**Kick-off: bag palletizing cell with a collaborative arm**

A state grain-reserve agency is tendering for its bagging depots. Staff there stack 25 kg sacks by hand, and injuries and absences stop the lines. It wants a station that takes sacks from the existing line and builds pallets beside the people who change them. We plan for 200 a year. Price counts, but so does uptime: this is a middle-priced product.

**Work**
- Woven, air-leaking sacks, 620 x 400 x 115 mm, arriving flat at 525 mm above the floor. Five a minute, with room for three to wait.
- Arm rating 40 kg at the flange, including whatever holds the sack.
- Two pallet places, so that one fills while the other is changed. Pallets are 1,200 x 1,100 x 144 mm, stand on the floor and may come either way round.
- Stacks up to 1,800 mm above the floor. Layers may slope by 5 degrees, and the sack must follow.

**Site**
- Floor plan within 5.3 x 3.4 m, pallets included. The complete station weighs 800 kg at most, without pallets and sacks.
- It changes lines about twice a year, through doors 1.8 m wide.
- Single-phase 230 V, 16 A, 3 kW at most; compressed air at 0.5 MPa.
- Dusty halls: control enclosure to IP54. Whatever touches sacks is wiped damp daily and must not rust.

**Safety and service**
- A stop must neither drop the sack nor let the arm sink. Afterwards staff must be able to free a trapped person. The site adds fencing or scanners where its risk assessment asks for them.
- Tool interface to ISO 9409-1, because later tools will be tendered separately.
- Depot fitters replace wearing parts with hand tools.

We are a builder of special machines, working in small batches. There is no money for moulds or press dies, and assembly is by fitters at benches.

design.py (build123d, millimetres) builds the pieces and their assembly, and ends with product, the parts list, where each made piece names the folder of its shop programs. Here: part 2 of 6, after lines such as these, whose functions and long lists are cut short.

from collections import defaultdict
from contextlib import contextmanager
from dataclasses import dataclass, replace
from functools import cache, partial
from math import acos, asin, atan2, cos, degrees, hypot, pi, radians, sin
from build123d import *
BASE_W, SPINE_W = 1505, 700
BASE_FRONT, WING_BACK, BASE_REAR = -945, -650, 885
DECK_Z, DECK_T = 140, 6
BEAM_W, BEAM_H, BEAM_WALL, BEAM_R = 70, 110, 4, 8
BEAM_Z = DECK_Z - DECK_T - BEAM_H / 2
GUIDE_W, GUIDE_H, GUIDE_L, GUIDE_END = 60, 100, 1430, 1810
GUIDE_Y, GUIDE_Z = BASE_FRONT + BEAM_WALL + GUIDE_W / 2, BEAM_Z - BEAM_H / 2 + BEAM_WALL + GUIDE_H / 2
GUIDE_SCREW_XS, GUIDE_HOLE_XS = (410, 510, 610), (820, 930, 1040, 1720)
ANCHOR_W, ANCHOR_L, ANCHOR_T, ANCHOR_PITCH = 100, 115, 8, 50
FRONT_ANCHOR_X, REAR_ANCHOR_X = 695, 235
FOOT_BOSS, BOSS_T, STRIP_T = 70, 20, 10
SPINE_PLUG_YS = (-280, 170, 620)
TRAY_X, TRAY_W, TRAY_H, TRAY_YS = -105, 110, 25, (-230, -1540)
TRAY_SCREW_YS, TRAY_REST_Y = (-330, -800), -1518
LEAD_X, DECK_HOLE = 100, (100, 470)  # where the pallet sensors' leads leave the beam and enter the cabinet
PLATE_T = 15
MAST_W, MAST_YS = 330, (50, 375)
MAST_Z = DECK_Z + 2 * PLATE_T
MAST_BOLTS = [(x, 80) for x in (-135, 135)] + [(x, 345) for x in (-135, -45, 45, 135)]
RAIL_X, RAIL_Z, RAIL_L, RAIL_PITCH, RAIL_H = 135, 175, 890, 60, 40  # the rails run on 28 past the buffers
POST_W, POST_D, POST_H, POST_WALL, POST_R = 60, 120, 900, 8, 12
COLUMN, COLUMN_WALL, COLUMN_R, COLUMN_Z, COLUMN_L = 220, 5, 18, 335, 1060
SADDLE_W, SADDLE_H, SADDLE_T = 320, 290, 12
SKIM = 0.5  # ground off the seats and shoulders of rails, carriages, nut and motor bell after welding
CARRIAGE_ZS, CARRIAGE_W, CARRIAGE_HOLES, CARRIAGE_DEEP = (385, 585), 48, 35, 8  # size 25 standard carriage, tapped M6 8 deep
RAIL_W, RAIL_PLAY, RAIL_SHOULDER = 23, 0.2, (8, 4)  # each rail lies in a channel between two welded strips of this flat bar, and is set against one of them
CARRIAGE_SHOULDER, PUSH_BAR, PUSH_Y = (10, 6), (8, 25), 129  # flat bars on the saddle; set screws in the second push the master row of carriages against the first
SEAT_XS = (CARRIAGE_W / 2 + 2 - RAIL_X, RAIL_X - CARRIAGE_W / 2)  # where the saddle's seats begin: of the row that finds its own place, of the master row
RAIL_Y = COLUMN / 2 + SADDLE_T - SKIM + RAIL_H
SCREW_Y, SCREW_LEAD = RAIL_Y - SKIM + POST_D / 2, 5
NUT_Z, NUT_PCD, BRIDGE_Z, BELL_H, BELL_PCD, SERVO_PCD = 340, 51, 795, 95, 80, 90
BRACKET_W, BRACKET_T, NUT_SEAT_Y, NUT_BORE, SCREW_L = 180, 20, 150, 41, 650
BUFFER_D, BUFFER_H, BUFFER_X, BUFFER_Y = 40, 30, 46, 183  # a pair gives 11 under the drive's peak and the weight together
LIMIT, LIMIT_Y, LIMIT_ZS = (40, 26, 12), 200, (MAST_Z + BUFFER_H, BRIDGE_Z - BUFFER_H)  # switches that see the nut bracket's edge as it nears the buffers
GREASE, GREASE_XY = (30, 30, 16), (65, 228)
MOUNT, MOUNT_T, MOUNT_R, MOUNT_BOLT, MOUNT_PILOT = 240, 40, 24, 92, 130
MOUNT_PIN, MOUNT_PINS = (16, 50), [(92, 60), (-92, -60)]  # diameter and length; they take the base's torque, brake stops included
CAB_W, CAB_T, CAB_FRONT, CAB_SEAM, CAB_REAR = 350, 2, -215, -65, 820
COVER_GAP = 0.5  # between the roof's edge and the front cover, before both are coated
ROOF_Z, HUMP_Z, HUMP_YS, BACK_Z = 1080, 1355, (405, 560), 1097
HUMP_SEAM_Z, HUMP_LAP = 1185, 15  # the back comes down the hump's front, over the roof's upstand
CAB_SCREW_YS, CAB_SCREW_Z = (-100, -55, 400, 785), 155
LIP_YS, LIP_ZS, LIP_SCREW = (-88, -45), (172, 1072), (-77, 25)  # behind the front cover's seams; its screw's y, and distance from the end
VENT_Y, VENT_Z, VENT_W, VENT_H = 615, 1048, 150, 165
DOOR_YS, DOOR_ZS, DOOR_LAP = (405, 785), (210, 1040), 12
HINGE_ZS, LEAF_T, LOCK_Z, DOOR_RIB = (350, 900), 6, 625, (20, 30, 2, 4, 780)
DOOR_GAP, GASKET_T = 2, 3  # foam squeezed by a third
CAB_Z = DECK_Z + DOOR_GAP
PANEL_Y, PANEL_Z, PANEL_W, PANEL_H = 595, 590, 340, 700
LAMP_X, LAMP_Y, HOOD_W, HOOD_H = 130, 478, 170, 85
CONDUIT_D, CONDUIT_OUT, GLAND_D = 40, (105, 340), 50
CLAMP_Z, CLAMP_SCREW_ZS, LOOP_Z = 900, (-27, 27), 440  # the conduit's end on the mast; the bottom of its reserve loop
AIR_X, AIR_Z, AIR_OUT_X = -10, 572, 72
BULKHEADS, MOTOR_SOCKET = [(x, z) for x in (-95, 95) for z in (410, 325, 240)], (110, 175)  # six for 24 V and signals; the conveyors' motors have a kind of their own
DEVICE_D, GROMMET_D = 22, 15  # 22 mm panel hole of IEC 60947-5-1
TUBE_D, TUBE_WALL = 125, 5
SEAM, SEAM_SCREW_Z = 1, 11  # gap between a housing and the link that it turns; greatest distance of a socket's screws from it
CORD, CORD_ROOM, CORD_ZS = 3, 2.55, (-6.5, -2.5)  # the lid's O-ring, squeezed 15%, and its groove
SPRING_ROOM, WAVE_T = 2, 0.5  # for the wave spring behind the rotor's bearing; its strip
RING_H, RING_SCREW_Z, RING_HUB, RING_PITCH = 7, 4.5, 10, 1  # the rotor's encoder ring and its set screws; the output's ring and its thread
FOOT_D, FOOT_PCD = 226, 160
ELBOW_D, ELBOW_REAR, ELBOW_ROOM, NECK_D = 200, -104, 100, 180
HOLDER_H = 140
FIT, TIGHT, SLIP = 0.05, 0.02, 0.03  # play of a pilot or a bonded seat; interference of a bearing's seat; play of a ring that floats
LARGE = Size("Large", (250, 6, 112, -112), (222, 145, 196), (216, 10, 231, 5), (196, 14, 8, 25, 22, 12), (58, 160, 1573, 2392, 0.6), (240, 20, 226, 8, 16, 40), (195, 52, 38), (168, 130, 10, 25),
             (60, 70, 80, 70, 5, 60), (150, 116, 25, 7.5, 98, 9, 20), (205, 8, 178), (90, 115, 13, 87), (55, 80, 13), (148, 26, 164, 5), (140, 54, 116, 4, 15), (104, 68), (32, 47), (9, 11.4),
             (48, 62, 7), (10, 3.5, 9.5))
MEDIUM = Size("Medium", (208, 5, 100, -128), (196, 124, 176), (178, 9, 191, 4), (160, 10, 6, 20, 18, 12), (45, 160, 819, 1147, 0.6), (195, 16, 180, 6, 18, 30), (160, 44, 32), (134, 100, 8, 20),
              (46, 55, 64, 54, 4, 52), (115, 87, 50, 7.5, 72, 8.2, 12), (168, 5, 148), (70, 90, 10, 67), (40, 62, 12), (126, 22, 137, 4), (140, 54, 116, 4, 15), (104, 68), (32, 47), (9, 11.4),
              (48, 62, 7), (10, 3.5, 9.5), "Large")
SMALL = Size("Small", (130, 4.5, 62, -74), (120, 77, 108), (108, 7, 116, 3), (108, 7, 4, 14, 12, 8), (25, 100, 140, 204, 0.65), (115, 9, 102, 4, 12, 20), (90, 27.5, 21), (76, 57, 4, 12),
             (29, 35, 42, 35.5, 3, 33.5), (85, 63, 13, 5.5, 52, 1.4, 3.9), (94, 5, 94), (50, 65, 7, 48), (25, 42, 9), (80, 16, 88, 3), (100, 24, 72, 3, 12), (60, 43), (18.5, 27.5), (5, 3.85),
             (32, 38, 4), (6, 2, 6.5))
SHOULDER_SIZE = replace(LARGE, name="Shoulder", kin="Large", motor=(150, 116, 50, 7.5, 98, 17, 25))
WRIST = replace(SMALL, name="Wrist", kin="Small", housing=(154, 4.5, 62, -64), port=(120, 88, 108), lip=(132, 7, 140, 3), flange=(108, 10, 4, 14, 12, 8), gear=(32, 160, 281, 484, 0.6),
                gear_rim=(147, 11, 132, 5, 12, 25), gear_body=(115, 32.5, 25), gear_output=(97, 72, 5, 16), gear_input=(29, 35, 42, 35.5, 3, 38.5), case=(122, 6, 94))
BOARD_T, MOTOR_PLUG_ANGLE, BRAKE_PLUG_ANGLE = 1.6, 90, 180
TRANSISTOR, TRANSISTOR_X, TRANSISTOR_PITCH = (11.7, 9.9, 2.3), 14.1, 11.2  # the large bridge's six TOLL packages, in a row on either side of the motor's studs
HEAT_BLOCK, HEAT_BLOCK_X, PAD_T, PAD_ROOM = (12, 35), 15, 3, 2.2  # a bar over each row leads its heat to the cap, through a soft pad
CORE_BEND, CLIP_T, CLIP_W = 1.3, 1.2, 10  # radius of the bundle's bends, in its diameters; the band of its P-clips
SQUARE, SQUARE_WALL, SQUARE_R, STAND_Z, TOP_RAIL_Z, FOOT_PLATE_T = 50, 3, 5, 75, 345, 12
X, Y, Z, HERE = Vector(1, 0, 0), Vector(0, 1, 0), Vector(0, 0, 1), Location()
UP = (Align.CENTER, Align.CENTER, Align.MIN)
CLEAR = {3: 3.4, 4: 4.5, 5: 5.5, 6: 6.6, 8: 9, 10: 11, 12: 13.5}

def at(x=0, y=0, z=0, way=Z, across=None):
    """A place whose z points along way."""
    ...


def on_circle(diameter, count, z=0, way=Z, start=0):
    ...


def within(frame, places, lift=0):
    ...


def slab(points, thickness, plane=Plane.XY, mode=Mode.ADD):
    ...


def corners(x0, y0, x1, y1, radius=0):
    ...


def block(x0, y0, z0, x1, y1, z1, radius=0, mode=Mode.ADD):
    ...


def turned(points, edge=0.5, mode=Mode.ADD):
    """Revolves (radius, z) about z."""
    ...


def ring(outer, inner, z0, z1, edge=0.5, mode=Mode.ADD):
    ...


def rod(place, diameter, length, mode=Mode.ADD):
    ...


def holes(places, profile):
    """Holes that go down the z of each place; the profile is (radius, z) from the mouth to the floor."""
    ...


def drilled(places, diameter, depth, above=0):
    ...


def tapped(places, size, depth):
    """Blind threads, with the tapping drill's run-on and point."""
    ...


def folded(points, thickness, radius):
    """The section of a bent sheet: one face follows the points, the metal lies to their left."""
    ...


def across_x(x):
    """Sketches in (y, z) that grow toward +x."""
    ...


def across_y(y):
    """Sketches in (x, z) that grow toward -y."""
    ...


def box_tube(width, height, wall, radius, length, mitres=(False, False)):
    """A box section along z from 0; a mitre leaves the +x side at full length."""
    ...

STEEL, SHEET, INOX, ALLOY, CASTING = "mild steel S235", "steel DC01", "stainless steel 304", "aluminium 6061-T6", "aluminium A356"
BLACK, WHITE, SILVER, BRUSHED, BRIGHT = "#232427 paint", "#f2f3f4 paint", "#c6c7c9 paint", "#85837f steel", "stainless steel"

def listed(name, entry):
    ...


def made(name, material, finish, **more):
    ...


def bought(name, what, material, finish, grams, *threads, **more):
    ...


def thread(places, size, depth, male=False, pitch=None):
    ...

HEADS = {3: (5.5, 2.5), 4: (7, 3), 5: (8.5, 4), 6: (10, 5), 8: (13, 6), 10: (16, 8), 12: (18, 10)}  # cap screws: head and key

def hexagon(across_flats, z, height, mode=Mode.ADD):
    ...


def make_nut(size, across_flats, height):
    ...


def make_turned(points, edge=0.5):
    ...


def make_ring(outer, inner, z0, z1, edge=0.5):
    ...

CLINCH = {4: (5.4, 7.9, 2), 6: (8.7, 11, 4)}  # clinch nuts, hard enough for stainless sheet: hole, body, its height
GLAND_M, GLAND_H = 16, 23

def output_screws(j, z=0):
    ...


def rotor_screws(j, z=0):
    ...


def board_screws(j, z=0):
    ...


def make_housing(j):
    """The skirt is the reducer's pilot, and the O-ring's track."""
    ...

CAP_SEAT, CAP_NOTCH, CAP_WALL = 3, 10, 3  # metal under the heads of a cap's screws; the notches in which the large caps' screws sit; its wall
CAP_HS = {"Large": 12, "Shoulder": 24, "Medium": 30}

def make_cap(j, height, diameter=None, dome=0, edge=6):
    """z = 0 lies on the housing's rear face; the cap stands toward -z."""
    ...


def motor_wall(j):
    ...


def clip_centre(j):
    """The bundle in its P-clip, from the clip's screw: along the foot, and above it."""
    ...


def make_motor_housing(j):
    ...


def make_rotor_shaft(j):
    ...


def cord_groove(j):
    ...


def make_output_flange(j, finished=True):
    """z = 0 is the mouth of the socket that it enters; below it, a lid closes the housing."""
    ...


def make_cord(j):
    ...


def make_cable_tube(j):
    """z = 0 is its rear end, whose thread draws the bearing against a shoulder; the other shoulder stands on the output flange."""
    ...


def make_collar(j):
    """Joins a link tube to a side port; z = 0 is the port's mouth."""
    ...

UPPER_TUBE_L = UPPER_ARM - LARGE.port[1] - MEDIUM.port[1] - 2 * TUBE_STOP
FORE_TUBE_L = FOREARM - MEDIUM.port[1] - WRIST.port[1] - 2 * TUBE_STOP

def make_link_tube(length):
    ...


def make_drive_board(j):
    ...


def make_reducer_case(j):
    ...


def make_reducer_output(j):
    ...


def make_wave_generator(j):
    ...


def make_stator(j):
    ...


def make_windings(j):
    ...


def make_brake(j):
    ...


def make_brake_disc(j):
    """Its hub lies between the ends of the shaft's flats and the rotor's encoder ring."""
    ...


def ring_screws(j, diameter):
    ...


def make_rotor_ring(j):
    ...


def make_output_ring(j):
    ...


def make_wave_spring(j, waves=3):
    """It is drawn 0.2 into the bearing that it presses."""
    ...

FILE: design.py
@bought("Read head", "magnetic encoder read head, absolute 20 bit, 3.3 V, surface mount", "epoxy", "black plastic", 1)
def make_read_head():
    with BuildPart() as head:
        Box(6, 8, 3.2, align=UP)
    return head.part


@bought("Power transistor", "MOSFET IPT012N08N5, 80 V, 1.2 milliohm, TOLL", "epoxy", "black plastic", 0.8)
def make_transistor():
    with BuildPart() as transistor:
        Box(*TRANSISTOR, align=UP)
    return transistor.part


def transistor_spots(j):
    return [(s * TRANSISTOR_X, k * TRANSISTOR_PITCH - j.plugs[0]) for k in (-1, 0, 1) for s in (1, -1)]


def make_heat_bar(height):
    with BuildPart() as bar:
        Box(*HEAT_BLOCK, height, align=UP)
    return bar.part


def cap_floor(j):
    return j.rear - CAP_HS[j.name] + CAP_WALL


def heat_block_length(j):
    return round(j.board_z - BOARD_T - TRANSISTOR[2] - PAD_ROOM - cap_floor(j), 1)


def make_core_grip(j):
    """z = 0 is the board's face toward the motor. Its funnel leads the cores from the plug into a sleeve that grips them."""
    hole, bore, top = j.board[1] / 2, j.leads[0] / 2, BOARD_T + 1
    return make_turned([(bore, -12), (bore + 3, -12), (bore + 3, -3), (hole - 0.5, -2), (hole + 0.7, 0), (hole, 0), (hole, BOARD_T), (hole + 1, BOARD_T), (hole + 1, top),
                        (bore, top, CORE_BEND * j.leads[0] - bore)], 0)


def make_clip(j):
    """z = 0 is the underside of its foot, at the screw."""
    aside, above = clip_centre(j)
    with BuildPart() as clip:
        block(-5, -CLIP_W / 2, 0, aside, CLIP_W / 2, 2 * CLIP_T)
        rod(at(aside, -CLIP_W / 2, above, Y), 2 * above, CLIP_W)
        drilled([at(aside, CLIP_W / 2, above, Y)], j.leads[0], CLIP_W)
        drilled([at(z=2 * CLIP_T)], 4.4, 2 * CLIP_T)
    return clip.part


def make_standoff(size, length):
    with BuildPart() as standoff:
        hexagon(HEADS[size][0], 0, length)
        rod(at(way=-Z), size, 6)
        drilled([at(z=length)], size, 8)
    return standoff.part


def enter_joint(j, nominal, grams):
    """Lists the housing and the gearing of one size of joint; nominal is the reducer's torque at 2000 rpm."""
    n, (frame, ratio, mean, *_) = j.name, j.gear
    made(f"{n} housing", CASTING, SILVER)(partial(make_housing, j))
    made(f"{n} output flange", "aluminium 7075-T6", "aluminium")(partial(make_output_flange, j))
    reducer = (f"strain wave reducer, light high-torque hollow unit {frame}, {ratio} to 1, {nominal} N m at 2000 rpm, {mean} N m permissible mean, "
               f"with crossed roller output bearing; input shaft to order, bore {j.gear_input[0]}")
    bought(f"{n} reducer case", reducer, "alloy steel", "grey steel", 0.72 * grams)(partial(make_reducer_case, j))
    bought(f"{n} reducer output", reducer, "bearing steel", "bright steel", 0.235 * grams, thread(output_screws(j, j.gear_body[2]), j.gear_output[2], 1.5 * j.gear_output[2]))(partial(make_reducer_output, j))
    bought(f"{n} wave generator", reducer, "alloy steel", "bright steel", 0.045 * grams, thread(rotor_screws(j, -j.gear_input[5]), j.gear_input[4], j.gear_input[4] + 2.5))(partial(make_wave_generator, j))
    bought(f"{n} O-ring", f"O-ring {cord_groove(j)[2]:.0f} x {CORD}, greased", "rubber NBR", "black rubber", j.skirt / 40)(partial(make_cord, j))


def enter_motor(j, winding, grams):
    """The stator and the magnets are bonded in with their maker's adhesive and gap."""
    n = j.name
    made(f"{n} rotor shaft", "alloy steel 42CrMo4", "blackened steel")(partial(make_rotor_shaft, j))
    motor = f"frameless torque motor {j.motor[0]} x {j.motor[2]}, bore {j.motor[4]}, {j.motor[5]} N m, wound for 48 V, {winding}"
    bought(f"{n} stator", motor, "laminated silicon steel", "steel", grams[0])(partial(make_stator, j))
    bought(f"{n} windings", motor, "copper, potted", "copper", grams[1])(partial(make_windings, j))
    bought(f"{n} rotor", motor, "steel ring with neodymium magnets", "nickel", grams[2])(partial(make_ring, j.motor[1] - 1.2, j.motor[4], j.stack_low, j.stack_top))


def make_bearing_ring(sizes, low, outside):
    """The balls are drawn as one torus on the inner ring, which runs in the outer ring's groove"""
    bore, outer, width = sizes[:3]
    pitch, ball = (bore + outer) / 2, 0.14 * (outer - bore)
    with BuildPart() as race:
        ring(*((outer, pitch + 0.1) if outside else (pitch - 0.1, bore)), low, low + width)
        with Locations((0, 0, low + width / 2)):
            Torus(pitch / 2, ball + FIT * outside, mode=Mode.SUBTRACT if outside else Mode.ADD)
    return race.part


def enter_bearing(name, number, sizes, low, grams):
    bearing = f"thin section ball bearing {number}, {sizes[0]} x {sizes[1]} x {sizes[2]}"
    bought(f"{name} outer ring", bearing, "bearing steel", "bright steel", 0.45 * grams)(partial(make_bearing_ring, sizes, low, True))
    bought(f"{name} inner ring", bearing, "bearing steel", "bright steel", 0.55 * grams)(partial(make_bearing_ring, sizes, low, False))


def enter_rear(j, brake, bearings, preload, grams):
    """Lists what lies behind the motor."""
    n, (bore, outer, width, flats) = j.name, j.bearing
    bought(f"{n} lead bush", f"cable bush {j.leads[2]} x {j.leads[2] - 2}", "silicone rubber", "white rubber", 1)(partial(make_ring, j.leads[2], j.leads[2] - 2, -motor_wall(j), 0, 0))
    enter_bearing(f"{n} bearing", bearings[0], j.bearing, j.bearing_top - width, grams[0])
    enter_bearing(f"{n} tube bearing", bearings[1], j.tail, j.ring_z + RING_HUB, grams[1])
    bought(f"{n} wave spring", f"wave spring for a bore of {outer}, free height 4, {preload} N at {SPRING_ROOM}", "spring steel", "blackened steel", outer / 35, flexible=True)(partial(make_wave_spring, j))
    brake = f"spring-applied disc brake, hollow, hub bore {bore} with flats {flats}, 24 V, {brake}"
    bought(f"{n} brake", brake, "steel", "blackened steel", grams[2], thread(board_screws(j, j.brake_back), j.board[3], 7))(partial(make_brake, j))
    bought(f"{n} brake disc", brake, "steel", "grey steel", 0.2 * grams[2])(partial(make_brake_disc, j))
    bought(f"{n} rotor encoder ring", f"magnetic encoder ring {j.rings[0]} on a hub for set screws, bore {bore}", "steel", "dark grey steel", j.rings[0],
           thread(ring_screws(j, j.rings[0]), 3, (j.rings[0] - bore) / 2))(partial(make_rotor_ring, j))
    bought(f"{n} output encoder ring", f"magnetic encoder ring {j.rings[1]} on a nut M{j.tail[0]} x {RING_PITCH}", "steel", "dark grey steel", j.rings[1],
           thread([at(z=j.ring_z + RING_HUB)], j.tail[0], RING_HUB, pitch=RING_PITCH))(partial(make_output_ring, j))


for size, nominal, grams in ((LARGE, 969, 16400), (MEDIUM, 523, 8000), (WRIST, 178, 3600), (SMALL, 87, 1600)):
    enter_joint(size, nominal, grams)
for size in (LARGE, SHOULDER_SIZE, MEDIUM, WRIST, SMALL):
    made(f"{size.name} motor housing", ALLOY, "aluminium")(partial(make_motor_housing, size))
    made(f"{size.name} cable tube", ALLOY, "aluminium")(partial(make_cable_tube, size))
enter_motor(LARGE, "36 A, 2200 rpm", (1200, 450, 540))
enter_motor(SHOULDER_SIZE, "48 A, 1550 rpm, 2200 with field weakening", (2400, 700, 1080))
enter_motor(MEDIUM, "48 A, 3300 rpm", (1480, 350, 660))
enter_motor(SMALL, "9 A, 3600 rpm", (255, 100, 95))
enter_rear(LARGE, "25 N m, 24 W", (6818, 6911), 150, (280, 185, 1400))  # with the reducer's friction, each brake holds three times what a plumb gripper and its sack ask
enter_rear(MEDIUM, "12 N m, 18 W", (6814, 6908), 100, (140, 112, 900))
enter_rear(SMALL, "2 N m, 7 W", (6810, 6905), 60, (52, 42, 270))
for size in (LARGE, MEDIUM, WRIST):
    made(f"{size.name} collar", ALLOY, BLACK)(partial(make_collar, size))
made("Large cap", ALLOY, SILVER)(partial(make_cap, LARGE, CAP_HS["Large"]))
made("Shoulder cap", ALLOY, SILVER)(partial(make_cap, LARGE, CAP_HS["Shoulder"]))
made("Medium cap", ALLOY, SILVER)(partial(make_cap, MEDIUM, CAP_HS["Medium"], edge=18))
made("Elbow cap", ALLOY, SILVER)(partial(make_cap, MEDIUM, 12, ELBOW_D + 2))
made("Small cap", ALLOY, SILVER)(partial(make_cap, SMALL, 8, edge=3))
made("Wrist cap", ALLOY, SILVER)(partial(make_cap, WRIST, 22, dome=28))
made("Upper arm tube", ALLOY, BLACK)(partial(make_link_tube, UPPER_TUBE_L))
made("Forearm tube", ALLOY, BLACK)(partial(make_link_tube, FORE_TUBE_L))
made("Large drive board", "FR4", "green")(partial(make_drive_board, LARGE))
made("Small drive board", "FR4", "green")(partial(make_drive_board, SMALL))
for size in (LARGE, SHOULDER_SIZE, MEDIUM):
    made(f"{size.name} heat block", ALLOY, "aluminium")(partial(make_heat_bar, heat_block_length(size)))
bought("Thermal pad", f"thermal gap pad {HEAT_BLOCK[1]} x {HEAT_BLOCK[0]} x {PAD_T}, 6 W/mK, insulating, tacky, squeezed to {PAD_ROOM}", "silicone rubber", "#9a9c9e rubber", 4)(partial(make_heat_bar, PAD_ROOM))
for size, grams in ((LARGE, 13), (SMALL, 3)):
    bought(f"{size.name} core grip", f"strain relief grommet for a hole of {size.board[1]} in a wall of {BOARD_T}, slit, gripping up to {size.leads[0]}", "rubber EPDM", "black rubber", grams)(partial(make_core_grip, size))
    bought(f"{size.name} P-clip", f"cable clip, P shape, for a bundle of {size.leads[0]} and a screw M4", "PA6", "black plastic", 0.8)(partial(make_clip, size))
for size, length in (LARGE.board[3:], SMALL.board[3:]):
    bought(f"Standoff M{size}", f"hexagon standoff M{size} x {length}, male and female", "brass", "nickel", 2 * size - 3, thread([at()], size, 6, True), thread([at(z=length)], size, 8))(partial(make_standoff, size, length))


def make_band(diameter):
    """Its z is the tube's axis; the holder stands toward +x."""
    with BuildPart() as band:
        ring(diameter + 3, diameter, -11, 11, 0)
        with Locations(Rot(0, 0, 35) * Pos(diameter / 2 + 4, 0, 0)):
            Box(6, 22, 14)  # the worm's case
    return band.part


def make_holder(diameter, height):
    with BuildPart() as holder:
        slab([(0, -26), (diameter / 2 + 6, -22), (diameter / 2 + 16, -8), (height, -8), (height, 8), (diameter / 2 + 16, 8), (diameter / 2 + 6, 14), (0, 14)], 24, Plane.XY.offset(-12))
        rod(at(height, 0, -12), CONDUIT_D + 14, 24)
        drilled([at(height, 0, 12)], CONDUIT_D + 3, 24)
        drilled([at(z=12)], diameter + 3, 24)
    return holder.part


bought("Link band", "conduit holder NW36 with band clamp 125", "stainless steel", BRIGHT, 90)(partial(make_band, TUBE_D))
bought("Link holder", "conduit holder NW36 with band clamp 125", "PA6", "black plastic", 70)(partial(make_holder, TUBE_D, HOLDER_H))


# ======================================== Base ========================================

SPINE_L, WING_L, WING_END_L, CROSS_L = BASE_REAR - BASE_FRONT - BEAM_W, (BASE_W - SPINE_W) / 2, WING_BACK - BASE_FRONT - BEAM_W, SPINE_W - 2 * BEAM_W


def make_beam(length, mitres=(False, False), bolts=(), leads=()):
    """A base tube along z; its +x side faces out of the frame. Holes are (y, z) in that side; leads leave by the other."""
    with BuildPart() as beam:
        box_tube(BEAM_W, BEAM_H, BEAM_WALL, BEAM_R, length, mitres)
        if bolts:
            drilled([at(BEAM_W / 2, y, z, X) for y, z in bolts], CLEAR[10], BEAM_WALL)
        if leads:
            drilled([at(-BEAM_W / 2, 0, z, -X) for z in leads], GROMMET_D, BEAM_WALL)
    return beam.part


GUIDE_FIX_XS = (*GUIDE_SCREW_XS, FRONT_ANCHOR_X - ANCHOR_PITCH / 2, FRONT_ANCHOR_X + ANCHOR_PITCH / 2)
made("Front beam", STEEL, BLACK)(partial(make_beam, BASE_W, bolts=[(GUIDE_Z - BEAM_Z, BASE_W / 2 + s * x) for s in (-1, 1) for x in GUIDE_FIX_XS],
                                         leads=[BASE_W / 2 + s * LEAD_X for s in (-1, 1)]))
made("Rear beam", STEEL, BLACK)(partial(make_beam, SPINE_W, (True, True), [(GUIDE_Z - BEAM_Z, SPINE_W / 2 + s * REAR_ANCHOR_X + t * ANCHOR_PITCH / 2) for s in (-1, 1) for t in (-1, 1)]))
made("Spine beam", STEEL, BLACK)(partial(make_beam, SPINE_L, (False, True), [(0, y - BASE_FRONT - BEAM_W) for y in SPINE_PLUG_YS]))
made("Wing beam", STEEL, BLACK)(partial(make_beam, WING_L, (False, True)))
made("Wing end", STEEL, BLACK)(partial(make_beam, WING_END_L, (False, True)))
made("Cross beam", STEEL, BLACK)(partial(make_beam, CROSS_L))
bought("Hole plug", f"domed hole plug for a hole of {CLEAR[10]} in a wall of {BEAM_WALL}", "PA6", "black plastic", 1)(partial(make_turned, [
    (0, -BEAM_WALL - 3), (CLEAR[10] / 2 - 0.5, -BEAM_WALL - 3), (CLEAR[10] / 2 + 0.4, -BEAM_WALL), (CLEAR[10] / 2, -BEAM_WALL), (CLEAR[10] / 2, 0), (9, 0), (9, 4, 3.5), (0, 4)], 0))


def make_plate(points, thickness, *patterns):
    """A flat plate on z = 0; each pattern is a hole diameter and its (x, y)."""
    with BuildPart() as plate:
        slab(points, thickness)
        for diameter, spots in patterns:
            drilled([at(x, y, thickness) for x, y in spots], diameter, thickness)
    return plate.part


def square(size, radius=0):
    return corners(-size / 2, -size / 2, size / 2, size / 2, radius)


def spots(diameter, count, x=0, y=0, start=0):
    return [(x + p.position.X, y + p.position.Y) for p in on_circle(diameter, count, start=start)]


def grid(x, y):
    return [(s * x, t * y) for s in (-1, 1) for t in (-1, 1)]


*TRAY_SCREWS, TRAY_REST = [(TRAY_X + 35, y) for y in (*TRAY_SCREW_YS, TRAY_REST_Y)]
made("Deck", STEEL, BLACK)(partial(make_plate, corners(-SPINE_W / 2, WING_BACK, SPINE_W / 2, BASE_REAR), DECK_T, (6, TRAY_SCREWS[:1]), (25, [DECK_HOLE]), (CLEAR[12], MAST_BOLTS)))
made("Front deck", STEEL, BLACK)(partial(make_plate, corners(-BASE_W / 2, BASE_FRONT, BASE_W / 2, WING_BACK, 4), DECK_T, (6, TRAY_SCREWS[1:])))
MAST_OUTLINE = corners(-MAST_W / 2, MAST_YS[0], MAST_W / 2, MAST_YS[1], 6)
made("Mast pad", STEEL, BLACK)(partial(make_plate, MAST_OUTLINE, PLATE_T, (12, MAST_BOLTS)))
made("Foot boss", STEEL, BLACK)(partial(make_plate, square(FOOT_BOSS), BOSS_T, (16, [(0, 0)])))
LUG = (30, 20, 30)


@made("Lug", STEEL, BLACK)
def make_lug():
    with BuildPart() as lug:
        Box(LUG[0], LUG[2], LUG[1], align=UP)
        drilled([at(z=LUG[1])], 5, LUG[1])
    return lug.part


@made("Anchor", STEEL, "#4a4845 paint")
def make_anchor():
    """It stands on the floor, with its upright against y = 0. The M16 floor bolt in its toe is the site's and isn't drawn"""
    with BuildPart() as anchor:
        slab(folded([(-ANCHOR_L, 0), (0, 0), (0, GUIDE_Z + 24)], ANCHOR_T, 10), ANCHOR_W, across_x(-ANCHOR_W / 2))
        fillet(anchor.edges().filter_by(Axis.Z).group_by(Axis.Y)[0], 15)
        with BuildSketch(Plane.XZ), Locations(*[(s * ANCHOR_PITCH / 2, GUIDE_Z) for s in (-1, 1)]):
            SlotCenterToCenter(10, CLEAR[10], 90)  # follows the levelling feet
        extrude(amount=ANCHOR_T, mode=Mode.SUBTRACT)
        drilled([at(0, 30 - ANCHOR_L, ANCHOR_T)], 18, ANCHOR_T)
    return anchor.part


@made("Pallet guide", STEEL, "#f2c40f paint")
def make_pallet_guide():
    """z runs from the outer end inward."""
    with BuildPart() as guide:
        box_tube(GUIDE_W, GUIDE_H, BEAM_WALL, BEAM_R, GUIDE_L)
        drilled([at(GUIDE_W / 2, 0, GUIDE_END - x, X) for x in GUIDE_FIX_XS], CLEAR[10], BEAM_WALL)
        drilled([at(GUIDE_W / 2, 0, GUIDE_END - x, X) for x in GUIDE_HOLE_XS], 15, BEAM_WALL)
        drilled([at(-GUIDE_W / 2, 0, GUIDE_END - PALLET_SENSOR_X, -X)], 12, BEAM_WALL)
    return guide.part


PALLET_SENSOR_X, SENSOR_L = BASE_W / 2 + 47.5, 30  # it faces the pallet's inner corner chock, whichever way the pallet is turned
made("Nut strip", STEEL, BLACK)(partial(make_plate, corners(GUIDE_END - GUIDE_L, -15, GUIDE_FIX_XS[-1] + 20, 15), STRIP_T, (10, [(x, 0) for x in GUIDE_FIX_XS])))
made("Anchor nut plate", STEEL, BLACK)(partial(make_plate, corners(-45, -15, 45, 15), STRIP_T, (10, [(s * ANCHOR_PITCH / 2, 0) for s in (-1, 1)])))


@bought("Pallet sensor", "capacitive proximity switch M12 x 1, flush, 24 V", "brass", "nickel", 18, thread([at()], 12, 8, True, 1))
def make_pallet_sensor():
    with BuildPart() as sensor:
        turned([(0, 0), (0, -SENSOR_L), (5.2, -SENSOR_L), (5.2, -8), (6, -8), (6, 0)], 0)
    return sensor.part


@made("Cable tray", INOX, BRIGHT)
def make_cable_tray():
    with BuildPart() as tray:
        slab(folded([(-TRAY_W / 2, TRAY_H), (-TRAY_W / 2, 0), (TRAY_W / 2, 0), (TRAY_W / 2, TRAY_H)], 2, 2), TRAY_YS[0] - TRAY_YS[1], across_y(TRAY_YS[0]))
        drilled([at(x - TRAY_X, y, 2) for x, y in [*TRAY_SCREWS, TRAY_REST]], CLEAR[6], 2)
    return tray.part


def make_levelling_foot(size, diameter, height, stud):
    """z = 0 is the floor; height is the top of its hexagon."""
    pad = min(12, height - 8)
    with BuildPart() as foot:
        turned([(0, 0), (diameter / 2, 0), (diameter / 2, 5, 2), (size, pad), (size / 2, pad), (size / 2, height + stud), (0, height + stud)], 0)
        hexagon(1.5 * size, height - 8, 8)
    return foot.part


bought("Base foot", "low levelling foot M16 x 50, steel base 60, 800 kg", "steel", "zinc steel", 240, thread([at(z=65)], 16, 50, True))(partial(make_levelling_foot, 16, 60, 15, 50))
bought("Conveyor foot", "levelling foot M12 x 90, base 75, stainless, 500 kg", "stainless steel", BRIGHT, 270, thread([at(z=112)], 12, 90, True))(partial(make_levelling_foot, 12, 75, 22, 90))

# ======================================== Lift ========================================

BUFFER_SPOTS = [(s * BUFFER_X, BUFFER_Y) for s in (-1, 1)]
RAIL_HOLE_ZS = [RAIL_L % RAIL_PITCH / 2 + k * RAIL_PITCH for k in range(RAIL_L // RAIL_PITCH + 1)]
SADDLE_HOLES = [(s * RAIL_X + x, z + y) for s in (-1, 1) for z in CARRIAGE_ZS for x, y in grid(CARRIAGE_HOLES / 2, CARRIAGE_HOLES / 2)]
SADDLE_Y = COLUMN / 2 + SADDLE_T
CHANNEL_X = (RAIL_W + RAIL_PLAY) / 2
PUSH_ZS = [z + s * CARRIAGE_HOLES / 2 for z in CARRIAGE_ZS for s in (-1, 1)]
NUT_HOLES = [tuple((X * NUT_PCD / 2).rotate(Axis.Z, angle))[:2] for angle in (0, 45, 135, 180, 225, 315)]  # DIN 69051
GREASE_SCREWS, LIMIT_SCREW_YS = [(GREASE_XY[0] + s * 9, GREASE_XY[1] + s * 6) for s in (-1, 1)], (-14, 14)
made("Mast foot", STEEL, BLACK)(partial(make_plate, MAST_OUTLINE, PLATE_T, (CLEAR[12], MAST_BOLTS), (66, [(0, SCREW_Y)]), (8, BUFFER_SPOTS)))
made("Column cap", STEEL, BLACK)(partial(make_plate, square(COLUMN, COLUMN_R), PLATE_T, (GLAND_M, [(0, 0)]), (12, grid(MOUNT_BOLT, MOUNT_BOLT)), (MOUNT_PIN[0], MOUNT_PINS)))


@made("Bridge", STEEL, BLACK)
def make_bridge(skim=SKIM):
    """Its top is ground square to the rails' seats; wide holes let the screw be set to its nut."""
    return make_plate(corners(POST_W / 2 - RAIL_X, RAIL_Y, RAIL_X - POST_W / 2, SCREW_Y + POST_D / 2), PLATE_T - skim,
                      (44, [(0, SCREW_Y)]), (10.5, spots(BELL_PCD, 4, 0, SCREW_Y)), (8, BUFFER_SPOTS))


@made("Nut bracket", STEEL, BLACK)
def make_nut_bracket():
    """The nut's seat underneath is ground square to the carriages' seats."""
    half, rear = BRACKET_W / 2, SCREW_Y + 35
    with BuildPart() as bracket:
        block(-half, SADDLE_Y, 0, half, rear, BRACKET_T)
        block(-half, NUT_SEAT_Y, 0, half, rear, SKIM, mode=Mode.SUBTRACT)
        drilled([at(0, SCREW_Y, BRACKET_T)], NUT_BORE, BRACKET_T)
        drilled([at(x, SCREW_Y + y, SKIM, -Z) for x, y in NUT_HOLES], 6, BRACKET_T - SKIM)
        tapped([at(x, y, BRACKET_T) for x, y in GREASE_SCREWS], 4, 10)
    return bracket.part


@made("Saddle", STEEL, BLACK)
def make_saddle():
    """z = 0 is the face toward the mast."""
    with BuildPart() as saddle:
        slab(corners(-SADDLE_W / 2, COLUMN_Z, SADDLE_W / 2, COLUMN_Z + SADDLE_H, 4), SADDLE_T)
        for x0, x1 in ((-SADDLE_W / 2, SEAT_XS[0]), (SEAT_XS[1], SADDLE_W / 2)):
            block(x0, COLUMN_Z, 0, x1, COLUMN_Z + SADDLE_H, SKIM, mode=Mode.SUBTRACT)
        drilled([at(x, y, SKIM, -Z) for x, y in SADDLE_HOLES], CLEAR[6], SADDLE_T - SKIM)
    return saddle.part


@made("Mast post", STEEL, BLACK)
def make_mast_post():
    with BuildPart() as post:
        box_tube(POST_W, POST_D, POST_WALL, POST_R, POST_H)
        block(-CHANNEL_X, -POST_D, 0, CHANNEL_X, SKIM - POST_D / 2, POST_H, mode=Mode.SUBTRACT)
        drilled([at(0, SKIM - POST_D / 2, RAIL_Z - MAST_Z + z, -Y) for z in RAIL_HOLE_ZS], 6, POST_WALL - SKIM)
        drilled([at(POST_W / 2, LIMIT_Y - SCREW_Y + y, z - MAST_Z, X) for z in LIMIT_ZS for y in LIMIT_SCREW_YS], 4, POST_WALL)
        drilled([at(0, POST_D / 2, CLAMP_Z - MAST_Z + z, Y) for z in CLAMP_SCREW_ZS], 6, POST_WALL)
    return post.part


def make_shoulder(section, length):
    """A flat bar along z; x = 0 is its ground side, y = 0 the face on which it is welded."""
    with BuildPart() as shoulder:
        block(0, 0, -length / 2, section[0] - SKIM, section[1], length / 2)
    return shoulder.part


made("Rail shoulder", STEEL, BLACK)(partial(make_shoulder, RAIL_SHOULDER, RAIL_L))
made("Carriage shoulder", STEEL, BLACK)(partial(make_shoulder, CARRIAGE_SHOULDER, SADDLE_H))


@made("Push bar", STEEL, BLACK)
def make_push_bar():
    """It is welded on the saddle's edge, which is x = 0."""
    with BuildPart() as bar:
        block(0, COLUMN / 2, COLUMN_Z, PUSH_BAR[0], COLUMN / 2 + PUSH_BAR[1], COLUMN_Z + SADDLE_H)
        drilled([at(PUSH_BAR[0], PUSH_Y, z, X) for z in PUSH_ZS], 6, PUSH_BAR[0])
    return bar.part


@made("Column", STEEL, "#131315 paint")
def make_column():
    with BuildPart() as column:
        box_tube(COLUMN, COLUMN, COLUMN_WALL, COLUMN_R, COLUMN_L)
    return column.part


listed("Mount pin", {"bought": f"ISO2338 {MOUNT_PIN[0]}x{MOUNT_PIN[1]}"})(partial(make_ring, MOUNT_PIN[0], 0, 0, MOUNT_PIN[1]))


@made("Mount plate", ALLOY, SILVER)
def make_mount_plate():
    with BuildPart() as plate:
        slab(square(MOUNT, MOUNT_R), MOUNT_T)
        drilled([at(z=MOUNT_T)], MOUNT_PILOT, MOUNT_T)
        drilled([at(x, y, MOUNT_T) for x, y in grid(MOUNT_BOLT, MOUNT_BOLT)], CLEAR[12], MOUNT_T)
        tapped(on_circle(FOOT_PCD, 8, MOUNT_T), 12, 24)
        drilled([at(x, y, MOUNT_T) for x, y in MOUNT_PINS], MOUNT_PIN[0], MOUNT_T)  # reamed together with the column's cap
    return plate.part


BELL_LIP, THRUST_D, THRUST_W, THRUST_LIP_D = 4, 47, 20.6, 41
CLAMP_RING_T, CLAMP_RING_GAP, CLAMP_RING_PCD = 6, 0.2, 58  # the gap leaves all of the screws' pull to the bearing's outer ring
BELL_STEP = BELL_LIP + THRUST_W + 2
CLAMP_RING_TOP = BELL_STEP + CLAMP_RING_GAP + CLAMP_RING_T


@made("Motor bell", ALLOY, "aluminium")
def make_motor_bell():
    lip, seat = THRUST_LIP_D / 2, (THRUST_D - TIGHT) / 2
    with BuildPart() as bell:
        turned([(lip, 0), (55, 0), (55, BELL_H), (35.03, BELL_H), (35.03, BELL_STEP), (seat, BELL_STEP), (seat, BELL_LIP), (lip, BELL_LIP)])  # pilot 70 of an 80 mm servo flange
        tapped(on_circle(CLAMP_RING_PCD, 6, BELL_STEP), 5, 12)
        tapped(on_circle(BELL_PCD, 4, 0, -Z), 8, 18)
        tapped(on_circle(SERVO_PCD, 4, BELL_H, start=45), 6, 14)
        drilled([at(0, 55, z, Y) for z in (45, 72)], 18, 22)  # for the coupling's screws
    return bell.part


@made("Bearing clamp", STEEL, "blackened steel")
def make_bearing_clamp():
    """It holds the thrust bearing down when the screw pushes up; z counts from the bell's foot."""
    lip, spigot, rim, low, under = THRUST_LIP_D / 2, THRUST_D / 2 - 0.1, 34.5, BELL_LIP + THRUST_W, CLAMP_RING_TOP - CLAMP_RING_T
    with BuildPart() as clamp:
        turned([(lip, low), (spigot, low), (spigot, under), (rim, under), (rim, CLAMP_RING_TOP), (lip, CLAMP_RING_TOP)], 0.3)
        drilled(on_circle(CLAMP_RING_PCD, 6, CLAMP_RING_TOP), CLEAR[5], CLAMP_RING_T)
    return clamp.part


# Bought parts of the lift
RAIL_SECTION = [(s * x, y) for s in (1, -1) for x, y in [(RAIL_W / 2, 0), (RAIL_W / 2, 7), (8.3, 10), (8.3, 15), (RAIL_W / 2, 18), (RAIL_W / 2, 22)][::s]]
RAIL_NAME, SCREW_NAME = f"profile rail 25, {RAIL_L} long, with two standard carriages, 26.5 kN", f"ball screw and nut 25 x 5, thread {SCREW_L} long, ends to order, 16.9 kN"
SERVO_NAME, THRUST_NAME = "AC servo motor 80, 750 W, 230 V, 2.39 N m, 3000 rpm, with brake and absolute encoder", "double-row angular contact ball bearing 3204, 20 x 47 x 20.6"
CARRIAGE_THREADS = [at(x, RAIL_H, z, Y) for x, z in grid(CARRIAGE_HOLES / 2, CARRIAGE_HOLES / 2)]


@bought("Rail", RAIL_NAME, "bearing steel", "ground steel", 2850)
def make_rail():
    with BuildPart() as rail:
        slab(RAIL_SECTION, RAIL_L)
        holes([at(0, 22, z, Y) for z in RAIL_HOLE_ZS], [(5.5, 0), (5.5, -9), (3.5, -9), (3.5, -22)])
    return rail.part


@bought("Carriage", RAIL_NAME, "bearing steel", "ground steel", 510, thread(CARRIAGE_THREADS, 6, CARRIAGE_DEEP))
def make_carriage():
    with BuildPart() as carriage:
        block(-CARRIAGE_W / 2, 5.5, -42, CARRIAGE_W / 2, RAIL_H, 42, 2)
        slab([(x + 0.05 * (1 if x > 0 else -1), y + 0.05 * (y == 22)) for x, y in RAIL_SECTION], 84, Plane.XY.offset(-42), Mode.SUBTRACT)
        drilled(CARRIAGE_THREADS, 6, CARRIAGE_DEEP)
    return carriage.part


@bought("Ball screw", SCREW_NAME, "bearing steel", "bright steel", 2500, thread([at(z=THRUST_W + 11)], 20, 11, True, 1))
def make_ball_screw():
    """z = 0 is the shoulder under its bearing."""
    with BuildPart() as screw:
        turned([(0, -SCREW_L), (12.5, -SCREW_L), (12.5, 0), (10, 0), (10, THRUST_W + 11), (8.5, THRUST_W + 11), (8.5, 52), (0, 52)])
    return screw.part


@bought("Ball nut", SCREW_NAME, "bearing steel", "grey steel", 368)
def make_ball_nut():
    with BuildPart() as nut:
        turned([(12.55, -10), (31, -10), (31, 0), (20, 0), (20, 41), (12.55, 41)])
        block(-31, -24, -10, 31, 24, 41, mode=Mode.INTERSECT)
        drilled([at(x, y) for x, y in NUT_HOLES], CLEAR[6], 10)
    return nut.part


bought("Thrust bearing outer ring", THRUST_NAME, "bearing steel", "bright steel", 100)(partial(make_ring, THRUST_D, 33.1, 0, THRUST_W))
bought("Thrust bearing inner ring", THRUST_NAME, "bearing steel", "bright steel", 60)(partial(make_ring, 32.9, 20, 0, THRUST_W))
for name, diameter, height, stud, grams in (("Buffer", BUFFER_D, BUFFER_H, 8, 60), ("Tray rest", 20, DECK_Z - STAND_Z - SQUARE, 6, 15)):
    bought(name, f"rubber buffer {diameter} x {height}, one stud M{stud} x 12", "rubber NR", "black rubber", grams, thread([at()], stud, 12, True))(
        partial(make_turned, [(0, -12), (stud / 2, -12), (stud / 2, 0), (diameter / 2, 0), (diameter / 2, height), (0, height)]))


@bought("Limit switch", "inductive limit switch 40 x 26 x 12, range 4, normally closed, 24 V", "PBT", "#f0c814 plastic", 25)
def make_limit_switch():
    with BuildPart() as switch:
        Box(*LIMIT, align=UP)
        holes([at(y, 0, LIMIT[2]) for y in LIMIT_SCREW_YS], [(4, 0), (4, -4), (CLEAR[4] / 2, -4), (CLEAR[4] / 2, -LIMIT[2])])
    return switch.part


@bought("Grease block", "grease distributor with five metered outlets and a nipple M6 DIN 71412", "aluminium", "aluminium", 50)
def make_grease_block():
    """Its nipple looks toward the door's bay."""
    with BuildPart() as distributor:
        Box(*GREASE, align=UP)
        for diameter, start, length in ((8, 0, 4), (4, 4, 4), (6.5, 8, 4)):
            rod(at(0, GREASE[1] / 2 + start, GREASE[2] / 2, Y), diameter, length)
        holes([at(x - GREASE_XY[0], y - GREASE_XY[1], GREASE[2]) for x, y in GREASE_SCREWS], [(4, 0), (4, -4), (CLEAR[4] / 2, -4), (CLEAR[4] / 2, -GREASE[2])])
    return distributor.part


@bought("Conduit clamp", "strain relief clamp NW36 on a foot", "PA6", "black plastic", 70)
def make_conduit_clamp():
    """y = 0 lies on the mast post."""
    reach = CONDUIT_OUT[1] - SCREW_Y - POST_D / 2
    with BuildPart() as clamp:
        block(-16, 0, CLAMP_SCREW_ZS[0] - 10, 16, 8, CLAMP_SCREW_ZS[1] + 10)
        block(-10, 0, -15, 10, reach, 15)
        rod(at(0, reach, -15), CONDUIT_D + 14, 30)
        drilled([at(0, reach, 15)], CONDUIT_D + 0.5, 30)
        drilled([at(0, 8, z, Y) for z in CLAMP_SCREW_ZS], CLEAR[6], 8)
    return clamp.part


bought("Lock nut", "precision lock nut M20 x 1", "steel", "blackened steel", 25, thread([at(z=10)], 20, 10, pitch=1))(partial(make_nut, 20, 27, 10))
bought("Coupling", "bellows coupling 40 x 46 with clamp hubs, bores 17 and 19, 10 N m", "aluminium", "aluminium", 130)(
    partial(make_turned, [(8.5, 0), (20, 0), (20, 15), (17, 15), (17, 31), (20, 31), (20, 46), (9.5, 46), (9.5, 20), (8.5, 20)]))


@bought("Lift servo", SERVO_NAME, "aluminium", "black paint", 3000)
def make_lift_servo():
    with BuildPart() as servo:
        slab(square(80, 5), 8)
        slab([(x * 40, y * 40) for x, y in ((1, -0.35), (1, 0.35), (0.35, 1), (-0.35, 1), (-1, 0.35), (-1, -0.35), (-0.35, -1), (0.35, -1))], 118)
        rod(at(z=118), 64, 22)
        ring(70, 0, -3, 0)
        drilled(on_circle(SERVO_PCD, 4, 8, start=45), CLEAR[6], 8)
        drilled([at(z=90)], 19.1, 94)
    return servo.part


bought("Lift servo shaft", SERVO_NAME, "steel", "bright steel", 280)(partial(make_ring, 19, 0, -35, 89.9))

# ======================================== Cabinet ========================================

CAB_X = CAB_W / 2
CAB_IN = CAB_X - CAB_T
SLOPE = Vector(0, CAB_REAR - HUMP_YS[1], BACK_Z - HUMP_Z).normalized()
SCREEN_PLACE = at(0, (HUMP_YS[1] + CAB_REAR) / 2, (HUMP_Z + BACK_Z) / 2, X.cross(SLOPE))
SCREEN, INFEED_SCREEN = (336, 280), (450, 225)
VENT_PLACES = (at(-CAB_X, VENT_Y, VENT_Z, -X, -Y), at(0, CAB_REAR, 420, Y, -X))
VENT_SCREWS = [at(x, y) for x, y in grid(VENT_W / 2 - 7, VENT_H / 2 - 7)]
BACK_DEVICES = {"Stop button": (-90, 1020), "Start button": (20, 1020), "Reset button": (90, 1020), "Release switch": (-90, 950), "Isolator": (0, 880), "Mains inlet": (90, 230)}
HOOD_SCREWS = [at(x, y) for x, y in grid(HOOD_W / 2 - 25, 20)]
DOOR_EDGE = DOOR_YS[0] - DOOR_LAP
DOOR_X = CAB_X + DOOR_GAP + CAB_T  # its outer face
HINGE_AXIS = (DOOR_X + 7, DOOR_EDGE - 2)
LOCK_Y = DOOR_YS[1] - 26
PANEL_SCREWS = grid(PANEL_W / 2 - 15, PANEL_H / 2 - 15)


def cabinet_screws(side, ys):
    return [at(side * CAB_X, y, CAB_SCREW_Z, X * side) for y in ys]


def screen_screws(size):
    return [at(x, y) for x, y in grid(size[0] / 2 - 30, size[1] / 2 - 7)]


def hinge_screws(side, x):
    return [at(x, HINGE_AXIS[1] + side * 20, z + dz, X) for z in HINGE_ZS for dz in (-15, 15)]


def doorway(lap=0):
    return corners(DOOR_YS[0] - lap, DOOR_ZS[0] - lap, DOOR_YS[1] + lap, DOOR_ZS[1] + lap, 8 + lap)


def window(place, width, height, depth):
    slab(corners(-width / 2, -height / 2, width / 2, height / 2, 4), depth, Plane(place).offset(-depth), Mode.SUBTRACT)


def vent_opening(place):
    window(place, 122, 122, CAB_T)
    drilled(within(place, VENT_SCREWS), CLINCH[4][0], CAB_T)


def make_cabinet_side(side):
    profile = [(CAB_SEAM, CAB_Z), (CAB_REAR, CAB_Z), (CAB_REAR, BACK_Z, 4), (HUMP_YS[1], HUMP_Z, 4), (HUMP_YS[0], HUMP_Z, 4), (HUMP_YS[0], ROOF_Z, 2), (CAB_SEAM, ROOF_Z)]
    with BuildPart() as panel:
        slab(profile, CAB_T, across_x(CAB_IN if side > 0 else -CAB_X))
        drilled(cabinet_screws(side, CAB_SCREW_YS[1:]), CLEAR[5], CAB_T)
        if side < 0:
            vent_opening(VENT_PLACES[0])
        else:
            slab(doorway(), CAB_T, across_x(CAB_IN), Mode.SUBTRACT)
            drilled(hinge_screws(-1, CAB_X), CLINCH[4][0], CAB_T)
    return panel.part


made("Vent side", SHEET, WHITE)(partial(make_cabinet_side, -1))
made("Door side", SHEET, WHITE)(partial(make_cabinet_side, 1))
FRONT_R = 10
AIR_SCREWS = [at(AIR_X + s * 88, CAB_FRONT, AIR_Z + 32, -Y) for s in (-1, 1)]


def lip_screws(x):
    return [at(s * x, LIP_SCREW[0], LIP_ZS[1] - LIP_SCREW[1], X * s) for s in (-1, 1)]


@made("Seam lip", SHEET, WHITE)
def make_seam_lip():
    """It stiffens a side's edge and laps behind the cover. z = 0 is its middle, so that it serves either side."""
    half = (LIP_ZS[1] - LIP_ZS[0]) / 2
    with BuildPart() as lip:
        slab(folded([(CAB_IN, LIP_YS[0]), (CAB_IN, LIP_YS[1]), (CAB_IN - 14, LIP_YS[1])], CAB_T, 2), 2 * half, Plane.XY.offset(-half))
        drilled([at(CAB_IN, LIP_SCREW[0], s * (half - LIP_SCREW[1]), X) for s in (-1, 1)], CLINCH[4][0], CAB_T)
    return lip.part


@made("Cabinet front", SHEET, WHITE)
def make_cabinet_front():
    """A cover on four screws, which opens the way to the column, its carriages and the rails."""
    edge = CAB_SEAM - SEAM
    with BuildPart() as front:
        slab(folded([(-CAB_X, edge), (-CAB_X, CAB_FRONT), (CAB_X, CAB_FRONT), (CAB_X, edge)], CAB_T, FRONT_R), ROOF_Z - CAB_Z, Plane.XY.offset(CAB_Z))
        drilled(lip_screws(CAB_X), CLEAR[4], CAB_T)
        drilled(cabinet_screws(-1, CAB_SCREW_YS[:1]) + cabinet_screws(1, CAB_SCREW_YS[:1]), CLEAR[5], CAB_T)
        drilled([at(x, CAB_FRONT, z, -Y) for x, z in (*BULKHEADS, MOTOR_SOCKET)], DEVICE_D + 0.5, CAB_T)
        drilled(AIR_SCREWS, CLINCH[4][0], CAB_T)
        drilled([at(AIR_OUT_X, CAB_FRONT, AIR_Z, -Y)], GROMMET_D, CAB_T)
    return front.part


@made("Cabinet roof", SHEET, WHITE)
def make_cabinet_roof():
    """It is welded between the sides; ahead of them it stands clear of the cover."""
    with BuildPart() as roof:
        slab(folded([(HUMP_YS[0] + CAB_T, HUMP_SEAM_Z + HUMP_LAP), (HUMP_YS[0] + CAB_T, ROOF_Z), (CAB_SEAM, ROOF_Z)], CAB_T, 2), 2 * CAB_IN, across_x(-CAB_IN))
        slab(footprint(-COVER_GAP)[:2] + [(s * (CAB_IN - COVER_GAP), CAB_SEAM) for s in (1, -1)], CAB_T, Plane.XY.offset(ROOF_Z - CAB_T))
        slab(square(COLUMN + 6, COLUMN_R + 3), CAB_T, Plane.XY.offset(ROOF_Z - CAB_T), Mode.SUBTRACT)
        drilled([at(*CONDUIT_OUT, ROOF_Z)], GLAND_D + 0.5, CAB_T)
    return roof.part


@made("Cabinet back", SHEET, WHITE)
def make_cabinet_back():
    with BuildPart() as back:
        slab(folded([(CAB_REAR, CAB_Z), (CAB_REAR, BACK_Z), (HUMP_YS[1], HUMP_Z), (HUMP_YS[0], HUMP_Z), (HUMP_YS[0], HUMP_SEAM_Z)], CAB_T, 2), 2 * CAB_IN, across_x(-CAB_IN))
        window(SCREEN_PLACE, SCREEN[0] - 26, SCREEN[1] - 30, CAB_T + 1)
        drilled(within(SCREEN_PLACE, screen_screws(SCREEN)) + within(Pos(0, LAMP_Y, HUMP_Z), HOOD_SCREWS), CLINCH[4][0], CAB_T + 1)
        vent_opening(VENT_PLACES[1])
        drilled([at(x, CAB_REAR, z, Y) for x, z in BACK_DEVICES.values()] + [at(s * LAMP_X, LAMP_Y, HUMP_Z) for s in (-1, 1)], DEVICE_D + 0.5, CAB_T)
        drilled([at(0, LAMP_Y, HUMP_Z)], GROMMET_D, CAB_T)
    return back.part


@made("Door", SHEET, WHITE)
def make_door():
    with BuildPart() as door:
        slab(doorway(DOOR_LAP), CAB_T, across_x(DOOR_X - CAB_T))
        drilled(hinge_screws(1, DOOR_X), CLINCH[4][0], CAB_T)
        drilled([at(DOOR_X, LOCK_Y, LOCK_Z, X)], DEVICE_D + 0.5, CAB_T)
    return door.part


@made("Door rib", STEEL, WHITE)
def make_door_rib():
    """Keeps the lock's edge straight against the gasket."""
    with BuildPart() as rib:
        box_tube(*DOOR_RIB)
    return rib.part


def footprint(grow):
    """The inside of the cabinet's foot, grown outward."""
    x, front, rear = CAB_IN + grow, CAB_FRONT + CAB_T - grow, CAB_REAR - CAB_T + grow
    return [(-x, front, FRONT_R + grow), (x, front, FRONT_R + grow), (x, rear), (-x, rear)]


def make_seal(outside, inside, plane):
    with BuildPart() as seal:
        slab(outside, GASKET_T, plane)
        slab(inside, GASKET_T, plane, Mode.SUBTRACT)
    return seal.part


bought("Door gasket", "self-adhesive foam strip 8 x 3, closed cell", "foam EPDM", "black rubber", 10)(partial(make_seal, doorway(DOOR_LAP - 2), doorway(2), across_x(DOOR_X - CAB_T - GASKET_T)))
bought("Foot gasket", "self-adhesive foam strip 8 x 3, closed cell", "foam EPDM", "black rubber", 12)(partial(make_seal, footprint(8), footprint(0), Plane.XY.offset(DECK_Z)))
bought("Column wiper", "self-adhesive wiper strip 10 x 3", "felt", "black rubber", 10)(  # the column presses it back by 1.2
    partial(make_seal, square(COLUMN + 17.6, COLUMN_R + 8.8), square(COLUMN - 2.4, COLUMN_R - 1.2), Plane.XY.offset(ROOF_Z - CAB_T - GASKET_T)))


@bought("Cover wiper", "self-adhesive wiper strip 10 x 3", "felt", "black rubber", 7)
def make_cover_wiper():
    """Under the roof's edge; the cover presses it back by 0.8."""
    with BuildPart() as wiper:
        add(make_seal(footprint(0.8), footprint(-9.2), Plane.XY.offset(ROOF_Z - CAB_T - GASKET_T)))
        split(bisect_by=across_y(CAB_SEAM - SEAM))
    return wiper.part


@bought("Lamp hood", "antenna and buzzer housing 170 x 110 x 85, 24 V", "ABS", "#141414 plastic", 450)
def make_lamp_hood():
    with BuildPart() as hood:
        block(-HOOD_W / 2, -55, 0, HOOD_W / 2, 55, HOOD_H, 14)
        fillet(hood.edges().group_by(Axis.Z)[-1], 6)
        holes(within(Pos(0, 0, HOOD_H), HOOD_SCREWS), [(4.5, 0), (4.5, 4 - HOOD_H), (CLEAR[4] / 2, 4 - HOOD_H), (CLEAR[4] / 2, -HOOD_H)])
        ring(GROMMET_D - 1, 0, -12, 0)  # its lead's strain relief
    return hood.part


def make_vent(depth):
    with BuildPart() as vent:
        block(-VENT_W / 2, -VENT_H / 2, 0, VENT_W / 2, VENT_H / 2, 4, 5)
        block(-60, -60, -depth, 60, 60, 0, 5)
        block(-56, -56, -depth - 1, 56, 56, 4, 3, Mode.SUBTRACT)
        for k in range(11):  # slats
            y = 13.5 * (k - 5)
            slab([(y + 6, 3), (y + 4, 3), (y - 5, 10), (y - 3, 10)], VENT_W - 28, across_x(14 - VENT_W / 2))
        block(-58, -58, -6, 58, 58, -2)  # filter mat
        drilled(within(Pos(0, 0, 4), VENT_SCREWS), CLEAR[4], 4)
    return vent.part


bought("Filter fan", "filter fan 150 x 165, 24 V 5 W, IP54", "ABS", "#c9cbcc plastic", 420)(partial(make_vent, 50))
bought("Exit filter", "exit filter 150 x 165, IP54", "ABS", "#c9cbcc plastic", 160)(partial(make_vent, 18))


def make_screen(size):
    with BuildPart() as screen:
        block(-size[0] / 2, -size[1] / 2, 0, size[0] / 2, size[1] / 2, 8, 8)
        block(15 - size[0] / 2, 17 - size[1] / 2, -40, size[0] / 2 - 15, size[1] / 2 - 17, 0, 5)
        block(16 - size[0] / 2, 26 - size[1] / 2, 6, size[0] / 2 - 16, size[1] / 2 - 26, 8, mode=Mode.SUBTRACT)
        drilled(within(Pos(0, 0, 8), screen_screws(size)), CLEAR[4], 8)
    return screen.part


def make_glass(size):
    with BuildPart() as glass:
        block(17.5 - size[0] / 2, 27.5 - size[1] / 2, 6, size[0] / 2 - 17.5, size[1] / 2 - 27.5, 7.5)
    return glass.part


for name, what, size, bezel, glass in (("Touchscreen", "panel PC with 15 inch capacitive touchscreen, 24 V 30 W", SCREEN, "#2b2c2e paint", "#35506e glass"),
                                       ("Infeed screen", "wide operator panel with touchscreen, 24 V 20 W", INFEED_SCREEN, "#8a8a8a paint", "#f1eeec plastic")):
    bought(name, what, "aluminium", bezel, 2600)(partial(make_screen, size))
    bought(f"{name} glass", what, "glass", glass, 300)(partial(make_glass, size))

AIR_NAME = "filter regulator and lubricator G1/4 with gauge and shut-off valve, 0.05 to 0.85 MPa, 500 L/min"
AIR_XS, AIR_Y = (-28, 32), -36  # the unit's origin lies on the wall, level with its ports


@bought("Air unit", AIR_NAME, "zinc", "#1d55b8 paint", 520)
def make_air_unit():
    with BuildPart() as unit:
        block(-98, -3, 20, 98, 0, 44)
        block(-60, -13, 0, 60, -3, 30)
        block(-58, AIR_Y - 24, -22, 62, AIR_Y + 24, 22, 6)
        rod(at(-98, AIR_Y, 0, X), 20, 45)
        rod(at(AIR_XS[1], AIR_Y, 22), 20, 40)  # the lubricator's sight dome
        block(62, AIR_Y - 18, -20, 100, AIR_Y + 18, 20, 4)
        drilled([Pos(-AIR_X, -CAB_FRONT - 3, -AIR_Z) * p for p in AIR_SCREWS], CLEAR[4], 3)
    return unit.part


@bought("Air bowl", AIR_NAME, "PC", "#a9a8a4 steel", 60)
def make_air_bowl():
    return make_turned([(0, 0), (21, 0), (21, -22), (18, -24), (18, -118, 11), (5, -118), (5, -132), (0, -132)])


@bought("Air knob", AIR_NAME, "PA6", "black plastic", 70)
def make_air_knob():
    return make_turned([(0, 22), (22, 22), (22, 36), (19, 40), (17, 90, 4), (0, 90)])


bought("Air gauge", AIR_NAME, "steel", "black paint", 50)(partial(make_turned, [(0, 0), (21, 0), (21, 20), (18, 20), (18, 18), (0, 18)]))


# The door's fittings and the switchgear
HINGE_NAME, LOCK_NAME = "screw-on cabinet hinge 60 x 50 with stop at 110 degrees", "quarter-turn cabinet lock M22 with detent, sealed to IP65"


def make_hinge_leaf(side):
    """The axis is z; the fixed leaf lies toward -y on the cabinet's side, the moving one on the door."""
    base = (DOOR_X if side > 0 else CAB_X) - HINGE_AXIS[0]
    with BuildPart() as leaf:
        block(base, min(side * 7, side * 30), -25, base + LEAF_T, max(side * 7, side * 30), 25)
        for z0, z1 in [(-9.9, 9.9)] if side > 0 else [(-25, -10), (10, 25)]:
            ring(12, 0, z0, z1, 0)
            slab([(0, 0), (base, side * 8), (base + LEAF_T, side * 12), (3, side * 5)], z1 - z0, Plane.XY.offset(z0))
        if side > 0:
            ring(6.1, 0, -10, 10, 0, Mode.SUBTRACT)
        else:
            ring(6, 0, -25, 25, 0)
        drilled([at(base + LEAF_T, side * 20, z, X) for z in (-15, 15)], CLEAR[4], LEAF_T)
    return leaf.part


bought("Hinge fixed leaf", HINGE_NAME, "zinc", "chrome", 60)(partial(make_hinge_leaf, -1))
bought("Hinge moving leaf", HINGE_NAME, "zinc", "chrome", 45)(partial(make_hinge_leaf, 1))
LOCK_L, TONGUE_T = 18, 4
bought("Lock body", LOCK_NAME, "zinc", "chrome", 35, thread([at()], DEVICE_D, 14, True, 1.5))(
    partial(make_turned, [(6.05, -LOCK_L), (10, -LOCK_L), (10, -14), (DEVICE_D / 2, -14), (DEVICE_D / 2, 0), (15, 0), (14, 5), (9.1, 5), (9.1, 0), (6.05, 0)], 0))


@bought("Lock spindle", LOCK_NAME, "zinc", "chrome", 20, thread([at(z=-LOCK_L - TONGUE_T, way=-Z)], 5, 10))
def make_lock_spindle():
    with BuildPart() as spindle:
        turned([(0, -LOCK_L - 0.1), (6, -LOCK_L - 0.1), (6, 0.1), (9, 0.1), (9, 5), (0, 5)], 0)
        slab(square(8), TONGUE_T, Plane.XY.offset(-LOCK_L - TONGUE_T))
        block(-1, -9, 2.5, 1, 9, 5, mode=Mode.SUBTRACT)
        drilled([at(z=-LOCK_L - TONGUE_T, way=-Z)], 5, 10)
    return spindle.part


@bought("Lock tongue", "cranked tongue 42 for a quarter-turn lock, square 8", "steel", "zinc steel", 30)
def make_lock_tongue():
    low, high = -LOCK_L - TONGUE_T - 0.1, CAB_IN - DOOR_X - 0.1
    with BuildPart() as tongue:
        slab([(-10, low), (21, low), (29, high - TONGUE_T), (42, high - TONGUE_T), (42, high), (26, high), (18, low + TONGUE_T), (-10, low + TONGUE_T)], 18, across_y(9))
        for s in (-1, 1):  # ramps that draw the door onto its gasket
            slab([(s * 3, high), (s * 9, high), (s * 9, high - 2.5)], 22, across_x(20), Mode.SUBTRACT)
        slab(square(8.1), TONGUE_T, Plane.XY.offset(low), Mode.SUBTRACT)
    return tongue.part


# name: what it is, width, height, depth, grams, finish, place on the backplate
SCREWED_GEAR = {
    "Arm supply": ("power supply 230 V to 48 V, 3 kW, 62 A", 64, 278, 178, 4000, "aluminium", (-120, -175)),
    "Controller": ("robot controller with CAN master, Ethernet and safety inputs, 24 V 60 W", 75, 230, 160, 2200, "#3a3d42 paint", (-40, -175)),
    "Lift drive": ("servo drive 230 V 750 W with brake output and safe torque off", 55, 170, 170, 1300, "#d8d8d4 plastic", (35, -210)),
    "Braking resistor": ("braking chopper with resistor, 48 V 400 W", 45, 230, 70, 1100, "aluminium", (100, -175)),
    "Mains filter": ("mains filter 230 V 16 A", 55, 100, 50, 450, "aluminium", (35, -35)),
}
DIN_ROWS, DIN_L, DIN_X = (90, 250), 290, -5
